**Background**
Users of small compressed-air machines need dry, oil-free air at a steady pressure. We need a filter regulator with mist separator for the end of a G1/2 supply line. It is set once, read daily and drained by hand.

**Goals**
- Remove particles to 5 µm and oil mist to 0.3 µm.
- Set the outlet anywhere from 0.05 to 0.7 MPa by bare hand, with at most 2 N·m. Lock it without tools within 0.01 MPa of the chosen value, and bleed off excess outlet pressure.
- At 0.7 MPa supply and a setting of 0.5 MPa, pass 900 L/min of free air with at most 0.05 MPa droop.
- Move the setting by no more than 0.02 MPa when supply varies from 0.6 to 1.0 MPa.
- Show outlet pressure at the front, with a hand-set mark.
- Hold 50 cm³ of water in calm air, with its level visible. Drain under full pressure with one finger, at most 40 N.

**Constraints**
- Supply to 1.0 MPa, proof 1.5 MPa, −5 to 60 °C.
- G1/2 ports (ISO 228) in line, inlet left, axis 50 mm from the wall.
- Two M8 wall screws, 40 mm above and below the axis. An M47 × 1.5 panel nut must also fit below the adjuster.
- At most 160 mm wide, 275 mm high and 135 mm out from the wall; at most 1.4 kg.
- Bowls come off without tools in 50 mm of free height below, never by a single movement. A cracked bowl must not throw fragments.
- 60,000 a year.
- The maker machines, moulds plastics and assembles. Its suppliers offer extrusions, forgings, castings, sheet-metal work, pressings, springs, rubber, sintered and turned parts, and instruments.

The designer's answer:

**What the pressure asks for**

Three loads size the product. The setting needs a spring force equal to 0.7 MPa on the diaphragm. Supply pressure tries to push each bowl off. Proof pressure tries to part the joint between the two stages. Droop and supply changes then decide how the valve is built.

**Two modules side by side**

Each stage needs about 147 mm below its port axis for bowl and drain. Stacked, two stages take 294 mm before any adjuster is added, and the limit is 275 mm. So they hang side by side, 70 mm wide each.

One casting for both would save a joint. But the regulator's outlet passage is cored from its outlet side, exactly where the separator would stand. I use two A380 bodies with a 5.2 mm spacer between them, which is part of the wall bracket.

A threaded nipple would leave the angle between the bodies to the thread. Instead, a clamp and the bracket's rear jaw grip bevelled flanges, and two rests line up the ports. An M5 screw at 1.5 N·m pulls about 1.5 kN. Through 30° walls at front and rear, with friction of 0.15, that squeezes each joint with about 1.9 kN. Proof pressure inside the seal groove pushes back with π × 13.4² × 1.5 = 0.85 kN.

**Spring, diaphragm and droop**

The diaphragm's effective diameter is 43.5 mm, midway between its plate and the chamber wall. That is 1,486 mm², so 0.7 MPa needs 1,040 N. Seal drag of 10 N then costs 0.007 MPa; at 30 mm diameter it would cost twice that.

The main spring has 5 mm wire, 30 mm outside diameter and four active coils, which gives about 102 N/mm. The nut travels 12 mm, so the spring reaches about 1,230 N. Backed off, it gives 10 N against the valve spring's 24 N, and the valve stays shut.

Long travel keeps droop low. Both springs together cost 106 / 1,486 = 0.07 MPa per millimetre of valve opening. I estimate 0.4 mm of opening at 900 L/min, hence 0.03 MPa. Half the travel with a spring twice as stiff would give 0.056 MPa and miss the target.

**A valve that ignores the supply**

A plain poppet on the Ø12 seat would feel supply pressure on at least 113 mm². A change of 0.4 MPa would add 45 N and move the setting by 0.03 MPa, which is too much. So the poppet has a Ø12 tail in a sealed cup, and a Ø1.5 hole leads outlet pressure beneath it. Even if the rubber seals at the lip's Ø13 outer edge, only 20 mm² stays unbalanced, or 0.005 MPa.

The outlet passage is walled off from the diaphragm, which senses pressure through a Ø3 hole beside the valve's jet. Excess outlet pressure lifts the relief seat off the stem, and air leaves through a Ø1.8 hole.

**Setting and locking by hand**

If the screw rose with the knob, the knob's height would change by up to 12 mm and fixed splines could not lock it. So the screw only turns, and a hexagonal nut slides inside the bonnet. A left-hand M8 thread makes clockwise raise the pressure.

At 0.7 MPa the thread takes about 0.75 N·m (friction 0.12). The collar takes another 0.75 N·m on a PTFE washer (0.08). Steel on steel at 0.15 would bring the total to 2.2 N·m, above the limit.

The knob lifts about 3.5 mm to unlock. Twenty-four splines give 15° steps, each worth 0.05 mm of nut travel, or under 0.004 MPa.

**Catching water and oil**

Twelve slanted vanes spin the incoming air in the first bowl, and water runs down the wall. A baffle shields about 65 cm³ beneath it. Air then passes inward through a 5 µm element. In the second bowl it flows outward through glass fibre, so merged oil reaches a foam sleeve and drips off outside.

**Bowls that cannot open by accident**

A metal bowl would need a sealed sight glass. Clear polycarbonate, 3 mm thick, carries 12 MPa of hoop stress at proof (1.5 × 24.9 / 3). A separate polycarbonate guard surrounds it to catch fragments.

At 1 MPa the thrust is π × 28.8² = 2.6 kN. Six lugs carry it on a 45° ledge, with about 18 MPa of bearing pressure over 148 mm². The guard turns the bowl by these lugs and takes none of the thrust. A sprung button blocks the 30° turn until it is pulled down 4 mm.

If the elements stayed in the bodies, the second bowl would have to drop about 68 mm to clear its element. So each element hangs in its bowl, and a 25 mm drop frees both.

**Processes at 60,000 a year**

- Bodies, bracket and clamp are die-cast. They need draft and cored corners, and the bodies need 0.4 mm of stock on the port faces.
- Bonnet, knob, seat, guide, drain pieces and deflector are moulded in acetal; baffle and caps in glass-filled PBT; bowls, guards and window in polycarbonate. Walls stay even, and slides form most of the undercuts.
- The adjusting screw and stem are cold-headed, the nut is sintered, and the poppet and gauge socket are turned.
- The diaphragm plate and gauge case are drawn from sheet. The diaphragm is moulded onto polyester fabric.
- Bought parts are the filter elements, the gauge movement, 15 O-rings, washers, screws, rivets, drain nuts and a port plug.

**Order of assembly**

A plug closes the regulator body's front port. Seat, poppet, valve spring and guide enter this body from below. The staked diaphragm, main spring, screw with nut, washers and bonnet follow from above, and the knob snaps on. Both bodies hook into the bracket and the clamp closes the joint. The gauge is soldered and calibrated before its case goes on from behind; then it is screwed into the separator body and its window snapped on. Drains and elements are built into the bowls. The bowls twist home, and the lock buttons go on last.

**Check against the brief**

- Size: met, 145.2 mm wide, about 247 mm high with the knob raised, 122 mm from the wall (limits 160, 275 and 135 mm).
- Mass: 1.27 kg with polycarbonate guards; open until the metal ones are worked out.
- Ports and wall screws: met, G1/2 in line with the inlet left, axis 50 mm from the wall, M8 slots 40 mm above and below it.
- Panel nut: met, even with the knob on. The knob is 45 mm wide and passes the nut's 45.4 mm bore (47 − 1.08 × 1.5); at 48.6 mm, panel and nut would have to go on before it. This leaves a wall of about 1.3 mm and ribs 0.5 mm high, so the knob's strength, its grip and the hold of its catches have to be tested.
- Setting range: met at 0.05 MPa, since the valve stays shut with the spring backed off; not yet shown at 0.7 MPa. At its nominal rate the spring has force for about 0.8 MPa, or 0.75 MPa at its shortest permitted length. There, 0.7 MPa needs (1,040 + 24) / 11.3 = 94 N/mm, so a rate tolerance that keeps above this has to be agreed with the spring's supplier.
- Hand torque: about 1.5 N·m at 0.7 MPa and 1.7 N·m at the end of travel; to be tested.
- Locking: met, steps under 0.004 MPa where 0.01 MPa is allowed.
- Excess pressure: met, but a large volume empties slowly through the Ø1.8 hole.
- Flow and droop: to be tested. The mist element should limit flow at about 1,100 L/min, and its pressure drop adds to the valve's droop. The valve's 0.03 MPa leaves 0.02 MPa of the permitted 0.05 MPa, so the element's drop at 900 L/min has to be worked out with its supplier, and a larger element chosen if it takes more. No aspirator tube offsets the droop.
- Supply effect: 0.005 MPa calculated; seal friction to be tested.
- Filtration: set by the bought elements' grades; to be tested.
- Mark: met, carried by the turning window.
- Gauge: met. It sits on the separator body and is fed from past the mist element; ahead of it, the gauge would read high by that element's pressure drop whenever air flows. The regulator's front port, through which the sensing hole is drilled, is plugged.
- Water: met, about 65 cm³ in a clear bowl, for the 50 cm³ asked. Some 2.5 mm stays on the floor below the drain's cross hole.
- Drain force: about 21 N at 1 MPa plus seal drag; to be tested. The button's seal is squeezed by about 16%, and the spring must return it against that drag.
- Bowl removal: met, 25 mm of the 50 mm available and two movements.
- Lasting pressure and fragments: missed. The lugs' root fillets carry an estimated 20 MPa at 1 MPa, and under lasting load polycarbonate should stay below about 14 MPa. So the lugs must move to a metal guard with sight slots, which then carries the thrust and holds a cracked bowl; the bowl's seat in it and the added mass have to be worked out.
- Proof pressure and temperature: to be tested. Solvents must be kept away from the polycarbonate.

One inconvenience remains: the lower wall screw sits behind the narrow gap between the bodies. So the clamp and bodies must come off, the bare bracket be screwed to the wall, and the bodies be clamped on again.

The model that follows doesn't yet have the metal guards. They hold up its release, because a bowl could break loose under pressure.

design.py (build123d, millimetres) builds the pieces and their assembly, and ends with product, the parts list, where each made piece names the folder of its shop programs. Its other words: bodies: what moves as one, the first standing still; joins: how the copies of a body hold; joints: a tree, each at 0 in the pose drawn; after: joints that move first; holds_by: the pair that keeps a setting, or hand, or load; stops: copies that meet at the end of a range; couples: gears, screws, belts and cables; followers: pushed along until they touch; springs: their two ends; order: each copy with the way it comes from, and how far; show: about six seconds of the product at work; stands: false if it is held, hung or bolted down; mounted: what a wall, door or bench holds; window: a spring in windows of both bodies; bends: pressed aside as the other moves; limbs: a latch, tab or flap that bends as part of its piece; yearly: how many are made in a year; spec: the ratings, loads, sizes and flows of such a product. Part 1 of 2:

FILE: design.py
"""Filter regulator with mist separator, size 40, G1/2, 0.05 to 0.7 MPa.

A module's pieces are built about the point where its port axis crosses its upright axis.
The gauge's pieces are built along +Z from that point, and laid toward the front in the assembly.
"""
from math import copysign, cos, radians, sin, tan

from build123d import *


# Modules and their standard faces
AXIS_H = 147.1  # drain tip to port axis
MODULE_W, SPACER_T = 70, 5.2
FACE_X, MODULE_X = MODULE_W / 2, (MODULE_W + SPACER_T) / 2
PORT_D, PORT_PITCH, PORT_THREAD = 20.955, 1.814, 14.5  # ISO 228 G1/2
PORT_DRILL, PORT_DEPTH = 19, 18
PIPE_D, PIPE_PITCH, PIPE_THREAD = 9.728, 0.907, 9  # ISO 7 Rp1/8 port
PIPE_TAPER, PIPE_PLANE, PIPE_TIGHT, PIPE_USEFUL = 1 / 16, 4, 5.4, 6.5  # ISO 7 R1/8: hand-tight, wrench-tight and useful length from the tip
PIPE_DRILL, PIPE_DEPTH, GAUGE_BORE = 8.8, 12, 3
M5_D, M5_PITCH, M5_DRILL, M5_CLEAR = 5, 0.8, 4.2, 5.5
M24_D, M24_PITCH, M24_DRILL = 24, 1.5, 22.5  # valve guide and baffle
FLANGE_HALF, FLANGE_T, DUCT_HALF, BEVEL = 18, 3, 13.5, 30  # joining flanges
STOCK = 0.4  # cast on for machining

# Bodies
BLOCK_W, SKIRT_DEPTH, CORNER_R, BARREL_R = 64, 70, 4, 21.4
BODY_BOTTOM, PAD_TOP, WAIST, BODY_TOP = -41, -21, 12.5, 24
SCREW_XY, GAUGE_BOSS = 24.2, 32
LUGS, GAP_W, LUG_TOP, OVERTRAVEL = 6, 15.6, -31, 0.5  # bayonet
TWIST, LUG_W = 180 / LUGS, GAP_W - 0.8
MOUTH_R, GROOVE_R, LEDGE_Z = 30.4, 32.9, -37.5  # its groove, over a 45 deg ledge
GROOVE_Z, GROOVE_TOP = LEDGE_Z + GROOVE_R - MOUTH_R, LUG_TOP + OVERTRAVEL
SEAL_R, SEAL_TOP, VAULT_Z = 28.8, -23, -15.4  # bowl seat and the roof over it
BOSS_R, SOCKET_R, SOCKET_Z, SOCKET_TOP = 15.3, 13, -25, -19  # takes the element's spigot
DECK_Z, DECK_TOP, GUIDE_THREAD_TOP = -6, -3, -10  # wall between supply and outlet
CHAMBER_R, CHAMBER_Z, RECESS_R, RECESS_Z = 25.5, 17.5, 28.5, 22.5  # under the diaphragm
BEAD_W, BEAD_Z = 2, 21.2  # groove for the diaphragm's bead
TUNNEL_R, TUNNEL_END, TUNNEL_TOP, STEM_HOLE, SENSING_Y = 8.7, -12, 11.5, 3.2, 6  # outlet passage under the sensing chamber
SHAFT_X, TROUGH_X = 18.2, 26  # air shaft and the separator's top pockets

# Bonnet and knob
JOINT_SLOT, SCREW_SEAT, FLANGE_TOP = 0.7, 34, 38
NECK_D, NECK_PITCH, NECK_TURNS, NECK_TOP = 47, 1.5, 13, 58.5  # M47 x 1.5 for a panel nut
TOWER_R, ROOF_Z, TOWER_TOP, HOOP_TOP = 20, 81, 85, 93  # inside the knob
SPLINES, SPLINE_Z, SPLINE_TOP = 24, 83.5, 86.8  # lock the knob
KNOB_TOP, KNOB_RING, KNOB_RIBS, KNOB_TURN = 96.5, 64, 8, -15
FINGER_W, FINGER_R, SLIT_TOP = 12, 22, 77
BARB_Z, BARB_ARC, KNOB_LIFT = 61, 26, 3.5

# Adjusting screw and nut
LEAD_D, LEAD_PITCH, RUN_OUT = 8, 1.25, 2  # M8 left-hand, greased
WASHER_Z, SLIP_T = ROOF_Z - 2.5, 1  # an M14 washer spreads the spring's force; the collar turns on a PTFE washer under it
COLLAR_TOP = WASHER_Z - SLIP_T
COLLAR_R, COLLAR_Z, JOURNAL_R = 10.5, COLLAR_TOP - 2.5, 7
HEX_AF, HEX_TOP = 12, 93.5
NUT_AF, NUT_T, NUT_HUB, NUT_H, NUT_TRAVEL = 31, 3, 9.5, 11, 12
NUT_RECESS = RUN_OUT + 0.5  # clears the thread's run-out, so that the nut reaches the collar
LEAD_TIP = COLLAR_Z - NUT_H - NUT_TRAVEL
STOP_D, STOP_CORE, STOP_THREAD, STOP_DRILL = 4, 3.3, 6.5, 9  # M4 right-hand, so that the nut's drag tightens it

# Diaphragm and valve
DISC_R, DISC_T, WEB_T, WEB_BORE, FABRIC_T = 18, 3, 1.1, 5, 0.3
WAVE_R, WAVE_H, FABRIC_R = (DISC_R + CHAMBER_R) / 2, 2.4, RECESS_R - BEAD_W / 2
PLATE_Z, PLATE_T, PLATE_HOLE, PLATE_RIM = RECESS_Z + WEB_T, 1, 10.2, 28
VALVE_LIFT, RELIEF_LIFT = RECESS_Z - DISC_T - CHAMBER_Z, 1.2
SEAT_R, SEAT_STEP, SEAT_BOTTOM, LIP_Z, SEAT_GROOVE = 11.1, -8, -9.5, -11, 1.2
POPPET_R, FACE_Z, HEAD_Z, HUB_R, HUB_TOP = 7.5, -12.3, -14, 4.7, -10.8
TAIL_R, TAIL_Z, TAIL_GLAND, TAIL_RING_Z = 6, -24, 4.8, -21
BALANCE_X, BALANCE_D = 3.1, 1.5  # leads outlet pressure under the tail
STEM_R, KNURL_R, STEM_FOOT, STEM_TIP = 1.5, 1.54, -17, 21.5  # the knurl is drawn plain over its crests
GUIDE_Z, GUIDE_THREAD, CUP_Z, CUP_TOP = SOCKET_TOP + 0.2, 6.3, -33, HEAD_Z - VALVE_LIFT - 0.5
GUIDE_AF, GUIDE_BOTTOM = 12, -38.2  # takes a socket spanner

# Bowls and elements
GUARD_R, GUARD_T, GUARD_TOP, HEEL_Z, GUARD_BOTTOM = 30, 1.8, -33, -131, -135.3
NOTCH_Z = -40.5  # the bowl's lugs pass through notches in the guard's rim, which turn it
BOWL_R, BOWL_BORE, BOWL_FLOOR, BOWL_HEEL = 27.9, 24.9, -128, 16
BOWL_TOP, BOWL_RING_Z, BOWL_GLAND, BOWL_GLAND_W = -24, -26.5, 27.1, 2.6
SPIGOT_TOP, SPIGOT_RING_Z, SPIGOT_BORE = SOCKET_TOP - 0.7, -22, 10.2
RIM_R, RIM_BORE, RIM_Z, HANGER_Z = 27.3, 23.3, -35, SOCKET_Z - 0.7  # hangs an element in its bowl
TAB_W, TAB_Z, TAB_TOP, CATCH_R, CATCH_Z = 8, -31, -16.2, BOWL_BORE + 0.6, -21.2  # its two spring tabs and their barbs
EAR_W, EAR_TOP = 15, -18.5  # on the bowl's rim, with a window for each barb
VANES, VANE_R, VANE_L, VANE_W, SPOKES = 12, 14, 10, 6, 4
ELEMENT_R, ELEMENT_BORE, ELEMENT_TOP, ELEMENT_Z = 16.5, 12.5, -37.5, -77.5
BAFFLE_R, BAFFLE_Z = 23.5, -88.5
BAFFLE_THREAD, DEFLECTOR_THREAD = (ELEMENT_TOP - 2, ELEMENT_TOP + 6), (ELEMENT_TOP, ELEMENT_TOP + 7.5)
MIST_R, MIST_Z, CAP_T, CAP_LIP = 17.5, -90.5, 2, 3.2
MEDIUM_R, MEDIUM_BORE, MIST_TOP, SLEEVE_T = 15.5, 11, -28, 2.5  # the sleeve is stretched on

# Lock button
BUTTON_W, BUTTON_TOP, GRIP_Z, BUTTON_Z = 17.4, -40, -60, -68.5
BUTTON_FACE, BUTTON_BACK, BUTTON_TRAVEL = -35, -33.5, 4
RAIL_TOP, RAIL_Z, RAIL_PLAY = -46.5, -62, 0.2
SHELF_Z, ABUTMENT_Z, CHANNEL_W, LOCK_SPRING_Y = -60, -42, 6.4, -31.8  # the spring's room

# Drain
DRAIN_Z, DRAIN_R, DRAIN_FRONT, DRAIN_BACK = -140, 3.9, -8.5, 8
DRAIN_TOP, SPOUT_X, SHANK_R = -119, -3.2, 4
DRAIN_SEAT, DRAIN_BORE, THROAT_R, PLUNGER_HEAD, PLUG_X, DRAIN_TRAVEL = -1.2, 2.9, 1.98, 1, 6.5, 1.4
BUTTON_RING_X, BUTTON_GLAND, BUTTON_BORE, SHANK_RING_Z, KEY_L, KEY_W = -7.3, 0.92, 1.77, -130.5, 11, 2
SHANK_PITCH, DRAIN_NUT_AF, DRAIN_NUT_H = 0.75, 11, 2.5  # M8 x 0.75
WEEP_D, WEEP_Z = 2.4, -124.5  # cross hole that empties the bowl

# Bracket and clamp
WALL_Y, WALL_T, WALL_W, WALL_HALF = 50, 5, 25, 48
SLOT_Z, SLOT_L, SLOT_W, GUSSET_HALF = 40, 18, 9, 31.7  # for M8 wall screws with ISO 7089 washers
CLAMP_W, CLAMP_H, CLAMP_FACE, CLAMP_SEAT = 19.2, 22.6, -35, -33.5
JAW_Y, JAW_L, GUSSET_Y, FACE_GROOVE = 14.5, 11.5, 33, 1.55
NOSE_R, NOSE_Y, NOSE_THREAD, NOSE_DRILL = 4.4, -29.5, 9.3, 10.6  # takes the clamp screw, tightened to 1.5 N m
NOSE_WEB_Y, REST_L = -23, 13

# Gauge
GAUGE_R, GAUGE_FACE, CASE_LIP, MARKER_W = 21.25, 72, 20, 8
CASE_R, CASE_T, CASE_Z, CASE_TOP = 18.9, 0.8, 47, 68.5
CASE_HEEL, CASE_FLARE, CASE_FLOOR = 2.8, 0.8, CASE_Z + CASE_T
CASE_SCREWS, M3_D, M3_PITCH, M3_CLEAR, POST_THREAD = [(0, -11), (0, 11)], 3, 0.5, 3.4, 6.5
PANE_Z, SILL_Z, SKIRT_Z, STRAPS, STRAP_L = GAUGE_FACE - 1.5, CASE_TOP + 0.82, CASE_TOP - 5.5, 4, 17  # window
SOCKET_TIP, SOCKET_AF, NOSE_D, NOSE_TOP = GAUGE_BOSS - PIPE_TIGHT, 14, 5, 57
STUD_D, STUD_Z, STUD_TOP = 8, 49, 54  # a neck, which leaves room for the soldering iron
PIPE_RELIEF, RELIEF_W = 8.3, 1.5
HEX_Z = SOCKET_TIP + PIPE_USEFUL + RELIEF_W
DIAL_R, DIAL_Z, DIAL_T = 17.8, 65, 0.8
POINTER_Z, POINTER_T, POINTER_COLLAR, SPINDLE_D = 67, 0.5, 0.7, 2.4
SCALE_ARC, TICKS, TICK_R, POINTER_REST = 228, 20, 16.3, 196
RIVETS, REST_PIN = [(-3.8, -5.2), (3.8, -5.2)], (-8, -3.4)

# Springs: wire, outside, active coils, free and fitted length
MAIN_SPRING = 5, 30, 4, 47.5, COLLAR_Z - NUT_T - PLATE_Z - PLATE_T  # ground to +0/-0.8: backed off, it is weaker than the valve spring
VALVE_SPRING = 1, 10, 3, 15, TAIL_Z - CUP_Z
LOCK_SPRING = 0.4, 3, 20, 22, ABUTMENT_Z - SHELF_Z
DRAIN_SPRING = 0.55, 5, 4, 9.3, PLUG_X - PLUNGER_HEAD

# O-rings, fitted with a grease that spares polycarbonate: bore and cord
O_RINGS = {"Spacer": (22, 2), "Seat": (16, 1.5), "Poppet": (9.5, 1.5), "Bowl": (53, 2), "Drain": (5.5, 1.5), "Plunger": (2.8, 1.2),
           "Button": (1.8, 1), "Spigot": (23.5, 1.5), "Window": (38, 1)}
GLAND_W = 2

CUT, KEEP = Mode.SUBTRACT, Mode.INTERSECT


def lean(height, degrees=1):
    return abs(height) * tan(radians(degrees))


def polar(radius, degrees):
    return radius * cos(radians(degrees)), radius * sin(radians(degrees))


def level(z):
    return Plane.XY.offset(z)


def both_sides(points):
    return points + [(-x, *rest) for x, *rest in reversed(points) if x]


def outline(points):
    """A closed outline; a third number rounds that corner."""
    with BuildSketch() as sketch:
        Polygon(*[p[:2] for p in points], align=None)
        for x, y, radius in (p for p in points if len(p) == 3):
            fillet(sketch.vertices().sort_by_distance((x, y, 0))[0], radius)
    return sketch.sketch


def turned(points, mode=Mode.ADD, at=Pos(), arc=360):
    """Revolves (radius, height) points about the Z axis of a place."""
    return revolve(at * (Plane.XZ * outline(points)), Axis.Z.located(at), arc, mode=mode)


def rod(radius, z0, z1, mode=Mode.ADD, at=Pos(), draft=0):
    """A round boss or bore that narrows from z0 to z1 by its draft."""
    return turned([(0, z0), (radius, z0), (radius - lean(z1 - z0, draft), z1), (0, z1)], mode, at)


def ring(inner, outer, z0, z1, mode=Mode.ADD, at=Pos()):
    return turned([(inner, z0), (outer, z0), (outer, z1), (inner, z1)], mode, at)


def gland(root, z):
    """The groove for an O-ring of 1.5 cord."""
    ring(root, root + 1.5, z - GLAND_W / 2, z + GLAND_W / 2, CUT)


RIGHT, LEFT, FRONT = Rot(0, 90, 0), Rot(0, -90, 0), Rot(90, 0, 0)
SCREW_PLACES = GridLocations(2 * SCREW_XY, 2 * SCREW_XY, 2, 2).locations
DRAIN_AXIS = Pos(0, 0, DRAIN_Z) * RIGHT


def bevel_x(y):
    """How far behind the port face a flange's bevel lies, at y from the axis."""
    return FLANGE_T + (FLANGE_HALF - y) * tan(radians(BEVEL))


def body_blank():
    """Skirt, duct and joining flanges, alike on both bodies."""
    with BuildPart() as blank:
        with BuildSketch(level(BODY_BOTTOM)):
            RectangleRounded(BLOCK_W, SKIRT_DEPTH, CORNER_R)
        extrude(amount=-BODY_BOTTOM)
        with BuildSketch(Plane.YZ):
            add(outline(both_sides([(0, lean(SKIRT_DEPTH / 2) - WAIST), (SKIRT_DEPTH / 2, -WAIST, 1), (SKIRT_DEPTH / 2, BODY_BOTTOM)])))
        extrude(amount=FACE_X, both=True, mode=KEEP)
        with BuildSketch(level(BODY_BOTTOM)):
            RectangleRounded(MODULE_W, 2 * DUCT_HALF, CORNER_R)
        extrude(amount=PAD_TOP - BODY_BOTTOM)
        flange = [(FACE_X - bevel_x(DUCT_HALF), DUCT_HALF), (FACE_X - FLANGE_T, FLANGE_HALF), (FACE_X + STOCK, FLANGE_HALF)]
        with BuildSketch():
            add(outline(both_sides(flange + [(x, -y) for x, y in reversed(flange)])))
        extrude(amount=FLANGE_HALF, both=True)
        with BuildSketch(Plane.XZ.offset(SKIRT_DEPTH / 2)):
            with Locations((0, BUTTON_TOP + 2)):
                Rectangle(1, 5)
        extrude(amount=-0.3, mode=CUT)  # index mark over the lock button
    return blank.part


def saddles(z, reach, inner=BOSS_R):
    """Pockets that follow the port tubes from above or below and keep the duct's walls even"""
    with BuildPart() as pockets:
        with BuildSketch(level(z)) as plan:
            Rectangle(MODULE_W, 2 * DUCT_HALF - 4.6)
            Circle(reach, mode=KEEP)
            Circle(inner, mode=CUT)
            fillet([corner for corner in plan.vertices() if abs(corner.Y) > 1], 1.5)
        extrude(amount=copysign(9, z) - z, taper=2)
        rod(PORT_D / 2 + 2.7, -FACE_X, FACE_X, CUT, RIGHT)
    return pockets.part


def bowl_core(shaft_x, centre_top, crescent_top):
    """The hollow under a body: bowl seat, centre bore, bayonet gaps, air shaft and lightening pockets"""
    seal, socket, centre = SEAL_R - 0.3, SOCKET_R - 0.3, M24_DRILL / 2 - 0.2
    with BuildPart() as core:
        turned([(0, BODY_BOTTOM), (MOUTH_R, BODY_BOTTOM), (MOUTH_R - 0.2, GROOVE_TOP), (seal + 0.8, GROOVE_TOP),
                (seal, GROOVE_TOP + 3), (seal - 0.1, SEAL_TOP), (28.2, SEAL_TOP), (28, VAULT_Z, 0.8), (BOSS_R - 0.2, VAULT_Z),
                (BOSS_R - 0.4, SOCKET_Z), (socket + 0.8, SOCKET_Z), (socket, SOCKET_Z + 3), (socket - 0.1, SOCKET_TOP),
                (centre, SOCKET_TOP), (centre - lean(centre_top - SOCKET_TOP, 1.2), centre_top), (0, centre_top)])
        with BuildSketch(level(BODY_BOTTOM)):
            with PolarLocations(GROOVE_R, LUGS, TWIST):
                Rectangle(12, GAP_W + 0.4)
            Circle(GROOVE_R + 0.3, mode=KEEP)
        extrude(amount=GROOVE_TOP - BODY_BOTTOM, taper=1.2)
        with BuildSketch(level(BODY_BOTTOM)):
            with Locations((0, -GROOVE_R)):
                Rectangle(BUTTON_W + 1.2, 10)
        extrude(amount=BUTTON_TOP - BODY_BOTTOM, taper=3)  # notch for the lock button
        with BuildSketch(level(VAULT_Z)) as corners:
            Rectangle(BLOCK_W - 5.2, SKIRT_DEPTH - 5.2)
            Circle(GROOVE_R + 3, mode=CUT)
            fillet(corners.vertices(), 0.8)
        extrude(amount=BODY_BOTTOM - VAULT_Z, taper=-1)
        with BuildSketch(level(VAULT_Z)):
            with Locations((shaft_x, 0)):
                RectangleRounded(5.4, 19, 2)
        extrude(amount=-2 - VAULT_Z, taper=1.5)
        with BuildSketch(level(VAULT_Z)):
            for start in 50, 230:
                SlotArc(CenterArc((0, 0), BOSS_R + 2.05, start, 80, mode=Mode.PRIVATE), 4.3)
        extrude(amount=crescent_top - VAULT_Z, taper=1)
        add(saddles(VAULT_Z, 27))
    return core.part


def chamber_core():
    """The regulator's sensing chamber, screw leads and lightening holes"""
    tunnel = outline(both_sides([(TUNNEL_TOP, DECK_TOP - 1), (TUNNEL_TOP - 0.5, TUNNEL_TOP, 10)]))
    with BuildPart() as core:
        rod(RECESS_R - 0.3, BODY_TOP, RECESS_Z + STOCK, draft=3)
        turned([(0, BODY_TOP), (CHAMBER_R, BODY_TOP), (CHAMBER_R - 0.3, CHAMBER_Z), (0, CHAMBER_Z)])
        with BuildSketch(level(CHAMBER_Z)):
            Circle(DISC_R - 1.5)
            with Locations((7, 0)):
                Rectangle(40, 40, mode=KEEP)
        extrude(amount=DECK_TOP - CHAMBER_Z, taper=1.2)
        with BuildSketch(level(CHAMBER_Z)):
            with Locations((SHAFT_X - 1, 0)):
                RectangleRounded(8, 21, 2)
        extrude(amount=-3, taper=1.5)
        extrude(Plane.YZ * tunnel, DISC_R, both=True, mode=CUT)
        add(saddles(CHAMBER_Z, CHAMBER_R - 0.6, DISC_R + 0.5))
        for place in SCREW_PLACES:
            rod(1.9, BODY_TOP, WAIST + 2, at=place, draft=2)
        for start in 32.5, 57.5:
            for place in PolarLocations(RECESS_R + 4.1, 4, start):
                rod(2.3, BODY_TOP, WAIST + 3, at=place, draft=2)
    return core.part


def port_core(side):
    """A port as cast, and four lightening holes in its flange"""
    with BuildPart() as core:
        rod(PORT_DRILL / 2 - 0.25, FACE_X + STOCK, FACE_X - PORT_DEPTH + STOCK, at=side, draft=1.5)
        for y in -9.2, 9.2:
            for z, depth in (13.7, 8), (-13.7, 6):
                rod(2.3, FACE_X + STOCK, FACE_X - depth, at=Pos(0, y, z) * side, draft=2)
    return core.part


def outlet_core():
    """The regulator's passage from its valve to its outlet, walled off from the diaphragm"""
    mouth = FACE_X - PORT_DEPTH + STOCK
    with BuildPart() as core:
        rod(TUNNEL_R, mouth, TUNNEL_END, at=RIGHT, draft=1.5)
        split(bisect_by=level(DECK_TOP).rotated((0, 1.5, 0)))
        add(port_core(RIGHT))
    return core.part


def valve_core():
    """The hole in the deck over the valve seat"""
    return rod(TAIL_R + 1, DECK_Z - STOCK, DECK_TOP + 1, Mode.PRIVATE, draft=3)


def machine_body():
    """The cuts that both bodies take: port faces, ports, bayonet groove, bowl seat and element socket."""
    for side in LEFT, RIGHT:
        rod(2 * FLANGE_HALF, FACE_X, FACE_X + 1, CUT, side)
        rod(PORT_DRILL / 2, FACE_X, FACE_X - PORT_DEPTH, CUT, side)
        rod(PORT_D / 2, FACE_X, FACE_X - PORT_THREAD, CUT, side)
    turned([(0, LEDGE_Z - 1), (MOUTH_R - 1, LEDGE_Z - 1), (GROOVE_R, GROOVE_Z), (GROOVE_R, GROOVE_TOP), (0, GROOVE_TOP)], CUT)
    ring(BOSS_R, SEAL_R, LEDGE_Z, SEAL_TOP, CUT)
    rod(SOCKET_R, SOCKET_Z, SOCKET_TOP, CUT)


REGULATOR_CORE, SEPARATOR_CORE = (-SHAFT_X, DECK_Z - STOCK, DECK_Z - 0.5), (SHAFT_X, 14.5, 4.5)


def regulator_casting():
    with BuildPart() as casting:
        add(body_blank())
        rod(BARREL_R, -WAIST - 1, WAIST + 1)
        with BuildSketch(Plane.XZ):
            with Locations((0, WAIST)):
                Rectangle(2 * BLOCK_W, BODY_TOP, align=(Align.CENTER, Align.MIN))
        above_waist = extrude(amount=BLOCK_W, both=True, taper=1, mode=Mode.PRIVATE)
        with BuildSketch():
            RectangleRounded(BLOCK_W, BLOCK_W, CORNER_R)
        add(extrude(amount=BODY_TOP, mode=Mode.PRIVATE) & above_waist)
        rod(9, DUCT_HALF, GAUGE_BOSS, at=FRONT, draft=2)
        add([bowl_core(*REGULATOR_CORE), valve_core(), chamber_core(), port_core(LEFT), outlet_core()], mode=CUT)
        rod(PIPE_DRILL / 2 - 0.25, GAUGE_BOSS, GAUGE_BOSS - PIPE_DEPTH, CUT, FRONT, draft=1.5)
    return casting.part


def make_regulator_body():
    with BuildPart() as body:
        add(regulator_casting())
        machine_body()
        rod(M24_DRILL / 2, SOCKET_TOP, DECK_Z, CUT)
        rod(M24_D / 2, SOCKET_TOP, GUIDE_THREAD_TOP, CUT)
        rod(RECESS_R, RECESS_Z, BODY_TOP, CUT)
        ring(RECESS_R - BEAD_W, RECESS_R, BEAD_Z, RECESS_Z, CUT)
        rod(STEM_HOLE / 2, TUNNEL_TOP, 0, CUT)  # guides the stem
        rod(PIPE_DRILL / 2, GAUGE_BOSS, GAUGE_BOSS - PIPE_DEPTH, CUT, FRONT)
        rod(PIPE_D / 2, GAUGE_BOSS, GAUGE_BOSS - PIPE_THREAD, CUT, FRONT)
        rod(GAUGE_BORE / 2, GAUGE_BOSS, SENSING_Y, CUT, FRONT)  # feeds the sensing chamber from beside the valve's jet
        for place in SCREW_PLACES:
            rod(M5_D / 2, BODY_TOP, WAIST, CUT, place)
    return body.part


def inlet_core():
    """The separator's passage from its inlet to the element's centre"""
    with BuildPart() as core:
        add(port_core(LEFT))
        rod(8, SHAFT_X, 6, at=LEFT, draft=1.5)
    return core.part


def separator_casting():
    with BuildPart() as casting:
        add(body_blank())
        turned([(0, -WAIST - 1), (BARREL_R, -WAIST - 1), (BARREL_R - 0.3, WAIST + 0.5, 2), (0, WAIST + 1.5)])
        with BuildSketch(Plane.YZ):
            with Locations((-FLANGE_HALF, FLANGE_HALF), (FLANGE_HALF, FLANGE_HALF)):
                RegularPolygon(FLANGE_HALF - DUCT_HALF, 4)
        extrude(amount=MODULE_W, both=True, mode=CUT)
        rod(9, DUCT_HALF, GAUGE_BOSS, at=FRONT, draft=2)
        add([bowl_core(*SEPARATOR_CORE), saddles(FLANGE_HALF, TROUGH_X), inlet_core(), port_core(RIGHT)], mode=CUT)
        rod(PIPE_DRILL / 2 - 0.25, GAUGE_BOSS, GAUGE_BOSS - PIPE_THREAD, CUT, FRONT, draft=1.5)
    return casting.part


def make_separator_body():
    with BuildPart() as body:
        add(separator_casting())
        machine_body()
        rod(PIPE_DRILL / 2, GAUGE_BOSS, BOSS_R + 2.05, CUT, FRONT)  # feeds the gauge from the front pocket, past the mist element
        rod(PIPE_D / 2, GAUGE_BOSS, GAUGE_BOSS - PIPE_THREAD, CUT, FRONT)
    return body.part


def jaw_recess(way):
    """The wedge that takes two flanges and the spacer, behind (1) or in front (-1)."""
    return outline(both_sides([(SPACER_T / 2 + bevel_x(y), way * y, *root) for y, *root in ([DUCT_HALF], [FLANGE_HALF + 1.5, 2.3])]))


def wall_core():
    """The bracket's slots, and the hollow behind its gusset."""
    with BuildPart() as core:
        for size, y in ((WALL_W - 5, 63), WALL_Y), ((WALL_W - 6.5, 58), WALL_Y - WALL_T), ((3, 41), GUSSET_Y + 2):
            with BuildSketch(Plane.XZ.offset(-y)):
                RectangleRounded(*size, 1)
        loft(ruled=True)
        with BuildSketch(Plane.XZ.offset(WALL_T - WALL_Y)):
            with GridLocations(0, 2 * SLOT_Z, 1, 2):
                SlotOverall(SLOT_L, SLOT_W)
        extrude(amount=-WALL_T, taper=-2)
    return core.part


def jaw_core(way):
    """The two wedge pockets of the rear jaw, drawn upward (1) or downward (-1)"""
    half, back = SPACER_T / 2, FLANGE_HALF + 1
    with BuildPart() as core:
        pocket = outline([(half, JAW_Y), (half + bevel_x(JAW_Y), JAW_Y), (half + bevel_x(back), back, 1.5), (half, back)])
        extrude(pocket, way * (WALL_HALF + 15), taper=-0.7)
        mirror(about=Plane.YZ)
    return core.part


def make_bracket(tapped=True):
    plate_y, half = WALL_Y - WALL_T, SPACER_T / 2
    side_view = [(-FLANGE_HALF, -16.5, 2), (FLANGE_HALF, -21), (plate_y, -GUSSET_HALF), (plate_y, -WALL_HALF),
                 (WALL_Y + 1, -WALL_HALF), (WALL_Y + 1, WALL_HALF), (plate_y, WALL_HALF), (plate_y, GUSSET_HALF), (GUSSET_Y, 21.8),
                 (FLANGE_HALF, 17.5), (-FLANGE_HALF, 16.5, 2)]
    plan = both_sides([(half, -FLANGE_HALF - 1), (half, GUSSET_Y - 1), (WALL_W / 2, plate_y - 0.2), (WALL_W / 2, WALL_Y)])
    with BuildPart() as bracket:
        add(Plane.YZ * extrude(outline(side_view), WALL_W / 2 + 1, taper=1, mode=Mode.PRIVATE))
        mirror(about=Plane.YZ)
        extrude(outline(plan), WALL_HALF + 1, both=True, mode=KEEP)
        fillet([e for e in bracket.edges().filter_by(Axis.Y) if abs(e.center().Z) > SLOT_Z and abs(e.center().X) > half], 2.5)
        with BuildSketch(Plane.YZ):
            with Locations((JAW_Y + JAW_L / 2, 0)):
                RectangleRounded(JAW_L, CLAMP_H, 1)
        extrude(amount=CLAMP_W / 2 + 1, both=True, taper=1.5)  # rear jaw
        for core in jaw_core(1), jaw_core(-1), wall_core():
            add(core, mode=CUT)
        turned([(0, FLANGE_HALF - 1), (1.9, FLANGE_HALF - 1), (NOSE_R, FLANGE_HALF + 3.4),
                (NOSE_R, -NOSE_Y), (0, -NOSE_Y)], at=FRONT)  # nose for the clamp screw
        with BuildSketch(Plane.YZ):
            add(outline([(NOSE_WEB_Y, -3.5), (1 - FLANGE_HALF, -6), (1 - FLANGE_HALF, 6), (NOSE_WEB_Y, 3.5)]))
        extrude(amount=half - 0.3, both=True, taper=1.5)  # its web
        with BuildSketch(Plane.YZ):
            with Locations((REST_L / 2, -FLANGE_HALF)):
                RectangleRounded(REST_L, -PAD_TOP - FLANGE_HALF - 0.2, 0.5, align=(Align.CENTER, Align.MAX))
        extrude(amount=half + FLANGE_T - 0.5, both=True, taper=1)  # rests in the slots under both flanges line up the ports
        if tapped:
            rod(M5_DRILL / 2, -NOSE_Y, -NOSE_Y - NOSE_DRILL, CUT, FRONT)
            rod(M5_D / 2, -NOSE_Y, -NOSE_Y - NOSE_THREAD, CUT, FRONT)
        for side in LEFT, RIGHT:  # air passage and grooves for the face seals
            rod(9, half, 0, CUT, side, draft=3)
            turned([(10.6, half), (13.4, half), (13.3, half - FACE_GROOVE), (10.7, half - FACE_GROOVE)], CUT, side)
    return bracket.part


def make_clamp():
    with BuildPart() as clamp:
        for width, height, face in (CLAMP_W, CLAMP_H - 1, -29), (15, CLAMP_H, CLAMP_FACE + 0.6):
            with BuildSketch(Plane.XZ.offset(JAW_Y)):
                RectangleRounded(width, height, 2)
            extrude(amount=-face - JAW_Y, taper=1)
            fillet(clamp.edges().group_by(Axis.Y)[0], 1.2)
        with BuildSketch(Plane.XZ.offset(-CLAMP_FACE - 0.6)):
            with GridLocations(0, 16.5, 1, 2):
                SlotOverall(11.5, 1.8)
        extrude(amount=0.6, taper=30)  # ribs
        extrude(jaw_recess(-1), CLAMP_H, both=True, mode=CUT)
        for y, width, height in (-FLANGE_HALF, 0.35, 2.6), (NOSE_WEB_Y, 0.2, 0.25):
            with BuildSketch(Plane.XZ.offset(-y)):
                Ellipse(NOSE_R + width, NOSE_R + height)
        loft(mode=CUT)  # clears the nose's web
        rod(NOSE_R + 0.45, FLANGE_HALF, 1 - NOSE_Y, CUT, FRONT, draft=1)
        rod(M5_CLEAR / 2, JAW_Y, -CLAMP_FACE, CUT, FRONT)
        rod(5.4, -CLAMP_FACE, -CLAMP_SEAT, CUT, FRONT, draft=3)
    return clamp.part


def bonnet_core():
    """The bonnet's spring chamber, the hexagon that guides the nut, and the pockets in its flange"""
    neck_bore, shoulder = NECK_D / 2 - 3.4, NECK_TOP - 3
    with BuildPart() as core:
        for ceiling, end in (FLANGE_TOP - 2.5, SCREW_XY - 7.4), (SCREW_SEAT - 2.5, SCREW_XY - 4.9):
            with BuildSketch(level(BODY_TOP)):
                Rectangle(BLOCK_W - 4, BLOCK_W - 4)
                Circle(RECESS_R - 0.4, mode=CUT)
                with GridLocations(2 * end + 20, 2 * end + 20, 2, 2):
                    RectangleRounded(20, 20, 4.9, mode=CUT)
            extrude(amount=ceiling - BODY_TOP, taper=1)
        with BuildSketch(level(BODY_TOP)):
            with PolarLocations(SCREW_XY * 2 ** 0.5 + 3.3, 4, 45):
                SlotOverall(8, 4.6)
        extrude(amount=SCREW_SEAT - 3 - BODY_TOP, taper=1)
        turned([(0, BODY_TOP), (CHAMBER_R + 0.8, BODY_TOP), (CHAMBER_R + 0.2, BODY_TOP + 0.6, 1), (CHAMBER_R, FLANGE_TOP - 3.5, 1),
                (neck_bore, FLANGE_TOP - 3.5, 1), (neck_bore - 0.3, shoulder, 1), (0, shoulder)])
        with BuildSketch(level(shoulder)):
            with PolarLocations(NUT_AF / 2 + 6.2, 6, 30), GridLocations(0, 7, 1, 2):
                Rectangle(11, 2.4)
        extrude(amount=PLATE_RIM + RELIEF_LIFT - shoulder, taper=0.55, mode=CUT)  # ribs that stop the diaphragm plate
        with BuildSketch(level(shoulder)):
            RegularPolygon(NUT_AF / 2 + 0.45, 6, major_radius=False)
        extrude(amount=ROOF_Z - shoulder, taper=0.55)
        fillet(core.edges().group_by(Axis.Z)[-1], 1.5)
    return core.part


def neck_groove():
    """One turn of the neck's thread groove."""
    crest, root = NECK_D / 2 + 0.1, NECK_D / 2 - 0.8
    section = Plane.XZ * outline([(root, -0.15), (crest, -0.67), (crest, 0.67), (root, 0.15)])
    return sweep(section, Helix(NECK_PITCH, NECK_PITCH, NECK_D / 2), is_frenet=True)


def make_bonnet():
    neck, tower_top_r, stop_z, groove = NECK_D / 2, TOWER_R - 0.2, BARB_Z + KNOB_LIFT + 0.1, neck_groove()
    with BuildPart() as bonnet:
        with BuildSketch(level(BODY_TOP)):
            RectangleRounded(BLOCK_W, BLOCK_W, CORNER_R)
        extrude(amount=FLANGE_TOP - BODY_TOP, taper=1)
        fillet(bonnet.edges().group_by(Axis.Z)[-1], 1)
        with BuildSketch(level(SCREW_SEAT)):
            with GridLocations(2 * SCREW_XY + 9.4, 2 * SCREW_XY + 9.4, 2, 2):
                RectangleRounded(20, 20, 5.3)
        extrude(amount=5, taper=-5, mode=CUT)
        with BuildSketch(level(BODY_TOP)):
            with GridLocations(0, BLOCK_W, 1, 2):
                Rectangle(37, 6)
        extrude(amount=JOINT_SLOT, mode=CUT)
        turned([(0, FLANGE_TOP), (neck, FLANGE_TOP), (neck, NECK_TOP - 2), (neck - 1, NECK_TOP), (TOWER_R, NECK_TOP),
                (TOWER_R, BARB_Z - 0.1), (TOWER_R + 0.5, BARB_Z + 0.5), (TOWER_R + 0.5, BARB_Z + 2.3), (TOWER_R, BARB_Z + 2.9),  # detent bead
                (TOWER_R, stop_z), (TOWER_R + 0.9, stop_z), (TOWER_R + 0.9, stop_z + 0.6), (TOWER_R, stop_z + 3),  # stop bead
                (tower_top_r, SPLINE_TOP), (TOWER_R - 1.35, SPLINE_TOP), (TOWER_R - 1.4, TOWER_TOP), (0, TOWER_TOP)])
        turned([(12, TOWER_TOP), (14.4, TOWER_TOP), (14.25, HOOP_TOP), (12.15, HOOP_TOP)])  # a hoop stiffens the roof against the spring
        for turn in range(1, NECK_TURNS + 1):
            add(Pos(Z=FLANGE_TOP + turn * NECK_PITCH - 0.5) * Rot(Z=90) * groove, mode=CUT)
        add(bonnet_core(), mode=CUT)
        rod(JOURNAL_R + 0.15, ROOF_Z, TOWER_TOP, CUT, draft=-1)
        for place in PolarLocations(16, 2):
            rod(1.3, ROOF_Z - 1, TOWER_TOP, CUT, place, draft=-1)  # vents
        for place in PolarLocations(TOWER_R - 1.7, SPLINES, 180 / SPLINES):
            with BuildSketch(Plane(place * Plane.YZ.location)):
                add(outline(both_sides([(1.2, SPLINE_Z), (1.25, SPLINE_TOP - 1.4), (2.7, SPLINE_TOP)])))
        extrude(amount=3, mode=CUT)  # slots between pointed splines
        for place in SCREW_PLACES:
            rod(M5_CLEAR / 2, SCREW_SEAT, BODY_TOP, CUT, place, draft=-2)
    return bonnet.part


def knob_slits():
    with BuildPart() as slits:
        with BuildSketch(level(NECK_TOP)):
            with GridLocations(FINGER_W, 2 * FINGER_R, 2, 2):
                Rectangle(1.2, 8)
        extrude(amount=SLIT_TOP - NECK_TOP, taper=0.55)
    return slits.part


def make_knob():
    bore, ceiling, rib_angle = TOWER_R + 1.15, KNOB_TOP - 2.3, 180 / KNOB_RIBS
    with BuildPart() as knob:
        turned([(0, NECK_TOP), (22.4, NECK_TOP), (22.5, KNOB_RING), (22.44, KNOB_RING + 5),
                (21.8, KNOB_RING + 7), (21.5, KNOB_TOP, 2.5), (0, KNOB_TOP)])  # passes through the panel nut
        for place in PolarLocations(0, KNOB_RIBS, rib_angle):
            for z, radius, width in (KNOB_RING, 22.4, 3.8), (KNOB_TOP - 4, 22.1, 3.2), (KNOB_TOP - 1.5, 20.9, 3):
                with BuildSketch(Plane(place).offset(z)):
                    with Locations((radius - 2, 0)):
                        RectangleRounded(4, width, 0.8)
            loft(ruled=True)
        turned([(0, NECK_TOP), (bore, NECK_TOP), (bore - 0.12, KNOB_RING + 5), (bore - 0.7, KNOB_RING + 6.5),
                (bore - 0.95, ceiling, 1), (0, ceiling)], CUT)  # wide only where it passes the bonnet's beads
        for place in PolarLocations(TOWER_R - 0.2, KNOB_RIBS, rib_angle):
            for z, depth, width in (ceiling, 2.7, 2.1), (SPLINE_Z + 1, 2.45, 1.85), (SPLINE_Z + 0.15, 2.4, 0.2):
                with BuildSketch(Plane(place).offset(z)):
                    Rectangle(depth, width)
            loft(ruled=True)  # pointed locking tooth
        rod(9.2, ceiling, TOWER_TOP + 0.4, draft=1)
        with BuildSketch(level(ceiling)):
            RegularPolygon(HEX_AF / 2 + 0.12, 6, major_radius=False)
        extrude(amount=TOWER_TOP - ceiling, taper=-0.55, mode=CUT)
        for angle in 90 - BARB_ARC / 2, 270 - BARB_ARC / 2:
            turned([(bore + 0.5, NECK_TOP), (bore, NECK_TOP + 0.5), (TOWER_R + 0.15, BARB_Z - 0.5), (TOWER_R + 0.15, BARB_Z),
                    (bore + 0.5, BARB_Z)], at=Rot(Z=angle), arc=BARB_ARC)  # barb
        add(knob_slits(), mode=CUT)
        with BuildSketch(level(NECK_TOP)):
            Rectangle(FINGER_W, 3 * FINGER_R)
        extrude(amount=0.4, mode=CUT)  # the fingers clear the bonnet's shoulder
    return knob.part


def make_adjusting_screw():
    with BuildPart() as screw:
        turned([(0, LEAD_TIP), (LEAD_D / 2, LEAD_TIP), (LEAD_D / 2, COLLAR_Z), (COLLAR_R, COLLAR_Z, 0.5), (COLLAR_R, COLLAR_TOP, 0.5),
                (JOURNAL_R, COLLAR_TOP), (JOURNAL_R, TOWER_TOP), (0, TOWER_TOP)])
        with BuildSketch(level(TOWER_TOP)):
            RegularPolygon(HEX_AF / 2, 6, major_radius=False)
        extrude(amount=HEX_TOP - TOWER_TOP)
        rod(STOP_D / 2, LEAD_TIP, LEAD_TIP + STOP_THREAD, CUT)
        rod(STOP_CORE / 2, LEAD_TIP, LEAD_TIP + STOP_DRILL, CUT)
    return screw.part


def nut_outline():
    with BuildSketch() as flange:
        RegularPolygon(NUT_AF / 2, 6, major_radius=False)
        fillet(flange.vertices(), 2)
    return flange.sketch


def nut_recess():
    return rod(LEAD_D / 2 + 0.7, COLLAR_Z, COLLAR_Z - NUT_RECESS, Mode.PRIVATE, draft=8)


def make_adjusting_nut():
    with BuildPart() as nut:
        extrude(level(COLLAR_Z) * nut_outline(), -NUT_T)
        rod(NUT_HUB, COLLAR_Z, COLLAR_Z - NUT_H)
        rod(LEAD_D / 2, COLLAR_Z, COLLAR_Z - NUT_H, CUT)
        add(nut_recess(), mode=CUT)
    return nut.part


def wave(height):
    """The diaphragm's convolution with its 45 deg flanks, from the inside out, at a height over the underside."""
    z, half = RECESS_Z + height, WAVE_H + lean(height, 22.5)
    return [(WAVE_R - half, z, 1.6 - height), (WAVE_R, z + half, 1.5 + height), (WAVE_R + half, z, 1.6 - height)]


def make_diaphragm_fabric():
    under = WEB_T - FABRIC_T
    with BuildPart() as fabric:
        turned([(WEB_BORE, RECESS_Z + under), *wave(under), (FABRIC_R, RECESS_Z + under),
                (FABRIC_R, PLATE_Z), *reversed(wave(WEB_T)), (WEB_BORE, PLATE_Z)])
    return fabric.part


def diaphragm_shape():
    """Rubber and fabric together: a sealing band round the hole, the web, and a bead that hooks into the body's groove"""
    inner, outer, low, high, band = RECESS_R - BEAD_W + 0.15, RECESS_R - 0.3, BEAD_Z - 0.25, BODY_TOP + 0.3, RECESS_Z - 0.25
    with BuildPart() as shape:
        turned([(WEB_BORE, band), (7.5, band), (8, RECESS_Z), *wave(0), (inner, RECESS_Z), (inner, low, 0.5), (outer, low, 0.5),
                (outer, high, 0.5), (inner, high, 0.5), (inner, PLATE_Z), *reversed(wave(WEB_T)), (WEB_BORE, PLATE_Z)])
    return shape.part


def make_diaphragm():
    with BuildPart() as diaphragm:
        add(diaphragm_shape())
        add(make_diaphragm_fabric(), mode=CUT)
    return diaphragm.part


def make_diaphragm_plate():
    top, hole = PLATE_Z + PLATE_T, PLATE_HOLE / 2
    with BuildPart() as plate:
        turned([(hole, PLATE_Z), (DISC_R, PLATE_Z, 3 * PLATE_T), (DISC_R, PLATE_RIM), (DISC_R - PLATE_T, PLATE_RIM),
                (DISC_R - PLATE_T, top, 2 * PLATE_T), (hole, top)])
    return plate.part


def make_relief_seat(staked=True):
    low, top = RECESS_Z - DISC_T, PLATE_Z + PLATE_T
    head = [(6.5, top), (6.2, top + 1.5), (3, top + 1.5)] if staked else [(4.95, top + 3), (3, top + 3)]
    with BuildPart() as seat:
        turned([(2.9, low), (DISC_R, low), (DISC_R - 0.1, RECESS_Z, 0.5), (WEB_BORE, RECESS_Z), (WEB_BORE, top), *head, (2.9, top - 1),
                (0.9, top - 1), (0.9, STEM_TIP)])
    return seat.part


STEM = [(0, STEM_FOOT), (STEM_R - 0.2, STEM_FOOT), (KNURL_R, STEM_FOOT + 0.5), (KNURL_R, HUB_TOP), (STEM_R, HUB_TOP + 0.2),
        (STEM_R, STEM_TIP - 0.6), (0.9, STEM_TIP), (0, STEM_TIP)]


def make_stem():
    with BuildPart() as stem:
        turned(STEM)
    return stem.part


def make_poppet():
    with BuildPart() as poppet:
        turned([(0, TAIL_Z), (TAIL_R - 0.3, TAIL_Z), (TAIL_R, TAIL_Z + 0.6), (TAIL_R, HEAD_Z), (POPPET_R, HEAD_Z),
                (POPPET_R, FACE_Z), (HUB_R, FACE_Z), (HUB_R, HUB_TOP), (0, HUB_TOP)])
        gland(TAIL_GLAND, TAIL_RING_Z)
        rod(STEM_R, HUB_TOP, STEM_FOOT, CUT)
        rod(BALANCE_D / 2, HUB_TOP, TAIL_Z, CUT, Pos(BALANCE_X, 0))
    return poppet.part


def make_poppet_face():
    return make_tube(HUB_R, POPPET_R, FACE_Z, HUB_TOP)


def make_valve_seat():
    with BuildPart() as seat:
        turned([(TAIL_R + 0.1, DECK_Z), (SEAT_R - 0.1, DECK_Z), (SEAT_R, SEAT_STEP), (SEAT_R, SEAT_BOTTOM), (7.6, SEAT_BOTTOM),
                (TAIL_R + 0.5, LIP_Z), (TAIL_R + 0.05, LIP_Z), (TAIL_R, SEAT_STEP)])
        ring(8, 10, DECK_Z, DECK_Z - SEAT_GROOVE, CUT)
    return seat.part


def make_valve_guide():
    with BuildPart() as guide:
        turned([(9.9, GUIDE_Z), (M24_D / 2, GUIDE_Z), (M24_D / 2, GUIDE_Z + GUIDE_THREAD), (SEAT_R, GUIDE_Z + GUIDE_THREAD),
                (SEAT_R - 0.05, SEAT_BOTTOM), (10, SEAT_BOTTOM)])
        turned([(0, CUP_Z - 0.5), (1.8, CUP_Z - 0.5), (2, CUP_Z - 2), (7.4, CUP_Z - 2, 0.4), (7.6, GUIDE_Z), (7.55, CUP_TOP), (TAIL_R + 0.5, CUP_TOP),
                (TAIL_R + 0.16, CUP_TOP - 1), (TAIL_R + 0.01, CUP_Z), (3.9, CUP_Z), (3.7, CUP_Z + 1.5), (0, CUP_Z + 1.5)])
        with BuildSketch(level(CUP_Z - 2)):
            RegularPolygon(GUIDE_AF / 2, 6, major_radius=False)
        extrude(amount=GUIDE_BOTTOM - CUP_Z + 2, taper=1)
        rod(3.9, GUIDE_BOTTOM, CUP_Z - 2, CUT, draft=2)
        with BuildSketch(level(GUIDE_Z)):
            with PolarLocations(8.8, 4, 45):
                Rectangle(3.4, 3)
        extrude(amount=CUP_TOP - GUIDE_Z, taper=1)
    return guide.part


def skirt(z, inset=0):
    """A point on the outside of a carrier's ring, which tapers with the bowl's bore."""
    return BOWL_BORE - 0.15 - inset + copysign(lean(z - BOWL_TOP, 0.6), z - BOWL_TOP), z


def across(z0, width0, z1, width1, mode):
    """Keeps or cuts a tapered band along the port axis."""
    extrude(Plane.YZ * outline(both_sides([(width0 / 2, z0), (width1 / 2, z1)])), FACE_X, both=True, mode=mode)


def spring_tabs():
    """Their square barbs catch in the bowl's ears; pinched together at their tips, they let go"""
    with BuildPart() as tabs:
        turned([(RIM_BORE, TAB_Z), skirt(TAB_Z), skirt(CATCH_Z - 2.4), (CATCH_R, CATCH_Z - 0.4), (CATCH_R, CATCH_Z), skirt(CATCH_Z),
                skirt(TAB_TOP, 0.15), (RIM_BORE + 0.2, TAB_TOP)])
        across(TAB_Z, TAB_W, TAB_TOP, TAB_W - 0.4, KEEP)
    return tabs.part


def hanger(hub):
    """An element's carrier: a ring that rests on the bowl's rim, and a sealed spigot for the body's socket"""
    spigot, top = SOCKET_R - 0.12, SPIGOT_TOP
    with BuildPart() as carrier:
        turned([(RIM_BORE, RIM_Z), skirt(RIM_Z), skirt(BOWL_TOP), (RIM_R, BOWL_TOP), (RIM_R, BOWL_TOP + 1),
                (RIM_BORE + 0.1, BOWL_TOP + 1), (RIM_BORE, TAB_Z)])
        across(TAB_Z, EAR_W + 0.3, BOWL_TOP + 1, EAR_W + 0.6, CUT)
        add(spring_tabs())
        turned([(SPIGOT_BORE, top), (spigot - 0.3, top), (spigot, top - 0.5), (spigot, HANGER_Z), *hub])
        gland(SOCKET_R - 1.25, SPIGOT_RING_Z)
    return carrier.part


def make_deflector():
    thread_top = DEFLECTOR_THREAD[1]
    with BuildPart() as deflector:
        for place in PolarLocations(VANE_R, VANES):
            with BuildSketch(Plane(place * Plane.YZ.location)):
                add(outline([(-VANE_W / 2, RIM_Z), (2 - VANE_W / 2, RIM_Z), (VANE_W / 2, TAB_Z), (VANE_W / 2 - 2, TAB_Z)]))
            extrude(amount=VANE_L)
        add(hanger([(13.6, HANGER_Z), (14.9, TAB_Z), (14.9, RIM_Z), (14.8, ELEMENT_TOP), (M24_D / 2, ELEMENT_TOP), (M24_D / 2, thread_top),
                    (M24_DRILL / 2, thread_top), (M24_DRILL / 2 - 0.1, HANGER_Z - 2), (SPIGOT_BORE + 0.1, HANGER_Z - 1)]))
    return deflector.part


BAFFLE_HOLLOW = [(0, BAFFLE_Z), (BAFFLE_R - 2, BAFFLE_Z), (8.4, ELEMENT_Z - 5.6), (8.2, ELEMENT_Z - 2.4, 1), (0, ELEMENT_Z - 2.4)]

def make_baffle():
    nut_z, top = BAFFLE_THREAD
    with BuildPart() as baffle:
        turned([(0, ELEMENT_Z + lean(ELEMENT_BORE, 3)), (ELEMENT_R, ELEMENT_Z - lean(ELEMENT_R - ELEMENT_BORE, 3)),
                (ELEMENT_R, ELEMENT_Z - 2), (10.5, ELEMENT_Z - 2.6), (10.5, ELEMENT_Z - 4),
                (BAFFLE_R, BAFFLE_Z + 1.6), (BAFFLE_R, BAFFLE_Z), (0, BAFFLE_Z)])
        turned(BAFFLE_HOLLOW, CUT)
        with BuildSketch(level(ELEMENT_Z)):
            with PolarLocations(0, 4):
                add(outline([(0, -1.1), (M24_DRILL / 2 - 0.3, -0.9), (M24_DRILL / 2 - 0.3, 0.9), (0, 1.1)]))
        extrude(amount=ELEMENT_TOP + 1.5 - ELEMENT_Z)  # cross-shaped post
        rod(8.4, top, GUIDE_BOTTOM - 1, CUT, draft=3)  # clears the valve guide
        turned([(9.7, nut_z), (M24_D / 2, nut_z), (M24_D / 2, top), (9.85, top)])
    return baffle.part


def make_top_cap():
    lip = MIST_TOP - CAP_LIP
    with BuildPart() as cap:
        add(hanger([(MIST_R + 0.15, HANGER_Z, 1), (MIST_R + 0.25, lip), (MEDIUM_R + 0.12, lip),
                    (MEDIUM_R + 0.05, MIST_TOP), (SPIGOT_BORE + 0.15, MIST_TOP)]))
        with BuildSketch(level(lip)):
            with PolarLocations(20.2, SPOKES, 45):
                Rectangle(7.4, 2.4)
        extrude(amount=HANGER_Z - lip, taper=1)
    return cap.part


def make_bottom_cap():
    lip = MIST_Z + CAP_LIP
    with BuildPart() as cap:
        turned([(0, MIST_Z - CAP_T), (MIST_R + 0.15, MIST_Z - CAP_T, 0.8), (MIST_R + 0.25, lip), (MEDIUM_R + 0.12, lip),
                (MEDIUM_R + 0.05, MIST_Z), (0, MIST_Z)])
    return cap.part


def drain_key(mode=Mode.ADD, play=0):
    """Keeps the drain housing from turning in the guard"""
    with BuildSketch(level(GUARD_BOTTOM)) as key:
        Rectangle(KEY_L + play, KEY_W + play)
    extrude(key.sketch, GUARD_T - 0.2 + play, mode=mode)


LUG_HOLES, LUG_HOLE_Z = [Pos(polar(29.9, angle)) for angle in (-5, 5)], LUG_TOP - 4  # core a lug out


def bowl_lug():
    """A bayonet lug: its conical underside leads the thrust straight into the wall, and is ramped at both ends"""
    tip, root, half = GROOVE_R - 0.25, BOWL_R - 0.1, LUG_W / 2
    slope = Plane.YZ.offset(MOUTH_R).shift_origin((MOUTH_R, 0, LEDGE_Z))
    with BuildPart() as lug:
        turned([(BOWL_GLAND, LUG_TOP), (tip + 0.05, LUG_TOP), (tip, LEDGE_Z + tip - MOUTH_R), (root, LEDGE_Z + root - MOUTH_R, 3),
                (root - 0.2, LEDGE_Z - 5), (BOWL_GLAND, LEDGE_Z - 5)], at=Rot(Z=-TWIST), arc=2 * TWIST)
        extrude(slope * outline(both_sides([(half - 5, -2), (half - 0.1, 1.9), (half + 0.05, 13)])), 10, dir=(1, 0, 1), both=True, mode=KEEP)
        for place in LUG_HOLES:
            turned([(0, LUG_TOP), (1.1, LUG_TOP), (1, LUG_HOLE_Z, 0.9), (0, LUG_HOLE_Z)], CUT, place)
    return lug.part


def bowl_ears():
    with BuildPart() as ears:
        turned([(BOWL_BORE, BOWL_TOP), (RIM_R, BOWL_TOP), (RIM_R - 0.1, EAR_TOP), (BOWL_BORE + 0.06, EAR_TOP, 0.6)])
        across(BOWL_TOP, EAR_W, EAR_TOP, EAR_W - 1, KEEP)
        across(BOWL_TOP, TAB_W + 1, CATCH_Z + 0.2, TAB_W + 1, CUT)
    return ears.part


def make_bowl():
    hole, foot, wall, land = SHANK_R + 0.1, GUARD_BOTTOM + GUARD_T, BOWL_R - BOWL_BORE, SEAL_R - 0.15
    with BuildPart() as bowl:
        turned([(BOWL_BORE, BOWL_TOP), (land, BOWL_TOP, 0.4), (land, LUG_TOP), (BOWL_R, LUG_TOP - 1),
                (BOWL_R - 0.9, BOWL_FLOOR - wall, BOWL_HEEL + wall), (6.6, BOWL_FLOOR - wall, 0.6), (6.5, foot),
                (hole + 0.4, foot), (hole, foot + 1.2), (hole, BOWL_FLOOR), (BOWL_BORE - 0.95, BOWL_FLOOR, BOWL_HEEL)])
        ring(BOWL_GLAND, SEAL_R, BOWL_RING_Z - BOWL_GLAND_W / 2, BOWL_RING_Z + BOWL_GLAND_W / 2, CUT)
        add([bowl_ears(), *[place * bowl_lug() for place in PolarLocations(0, LUGS)]])
    return bowl.part


def dovetail(play=0):
    """The section of the guard's rails, over which the lock button snaps and slides"""
    root, head = 6 + play, 6.9 + play
    return outline(both_sides([(root, 1.5 - GUARD_R), (root, BUTTON_BACK + 2.3), (head, BUTTON_BACK + 1.4), (head - 0.4, BUTTON_BACK + RAIL_PLAY - play)]))


def make_guard():
    hole, inner, heel = SHANK_R + 0.1, GUARD_R - GUARD_T, HEEL_Z
    with BuildPart() as guard:
        extrude(level(RAIL_Z) * dovetail(), RAIL_TOP - RAIL_Z, dir=(0, 0, 1))
        with BuildSketch(Plane.XZ.offset(inner)):
            with Locations((0, SHELF_Z)):
                Rectangle(CHANNEL_W, 20, align=(Align.CENTER, Align.MIN))
        extrude(amount=8, mode=CUT)
        turned([(0, GUARD_TOP), (GUARD_R - 0.1, GUARD_TOP), (GUARD_R, NOTCH_Z), (GUARD_R - 0.9, heel, 9), (9, GUARD_BOTTOM), (0, GUARD_BOTTOM)])
        turned([(0, GUARD_TOP), (inner - 0.1, GUARD_TOP), (inner - 1, heel + 1.5, 9 - GUARD_T), (8.7, GUARD_BOTTOM + GUARD_T),
                (hole, GUARD_BOTTOM + GUARD_T), (hole, GUARD_BOTTOM), (0, GUARD_BOTTOM)], CUT)
        with BuildSketch(level(NOTCH_Z)):
            with PolarLocations(inner, LUGS):
                Rectangle(6, LUG_W + 0.1)
        extrude(amount=GUARD_TOP - NOTCH_Z, taper=-0.8, mode=CUT)
        drain_key(CUT, 0.2)
    return guard.part
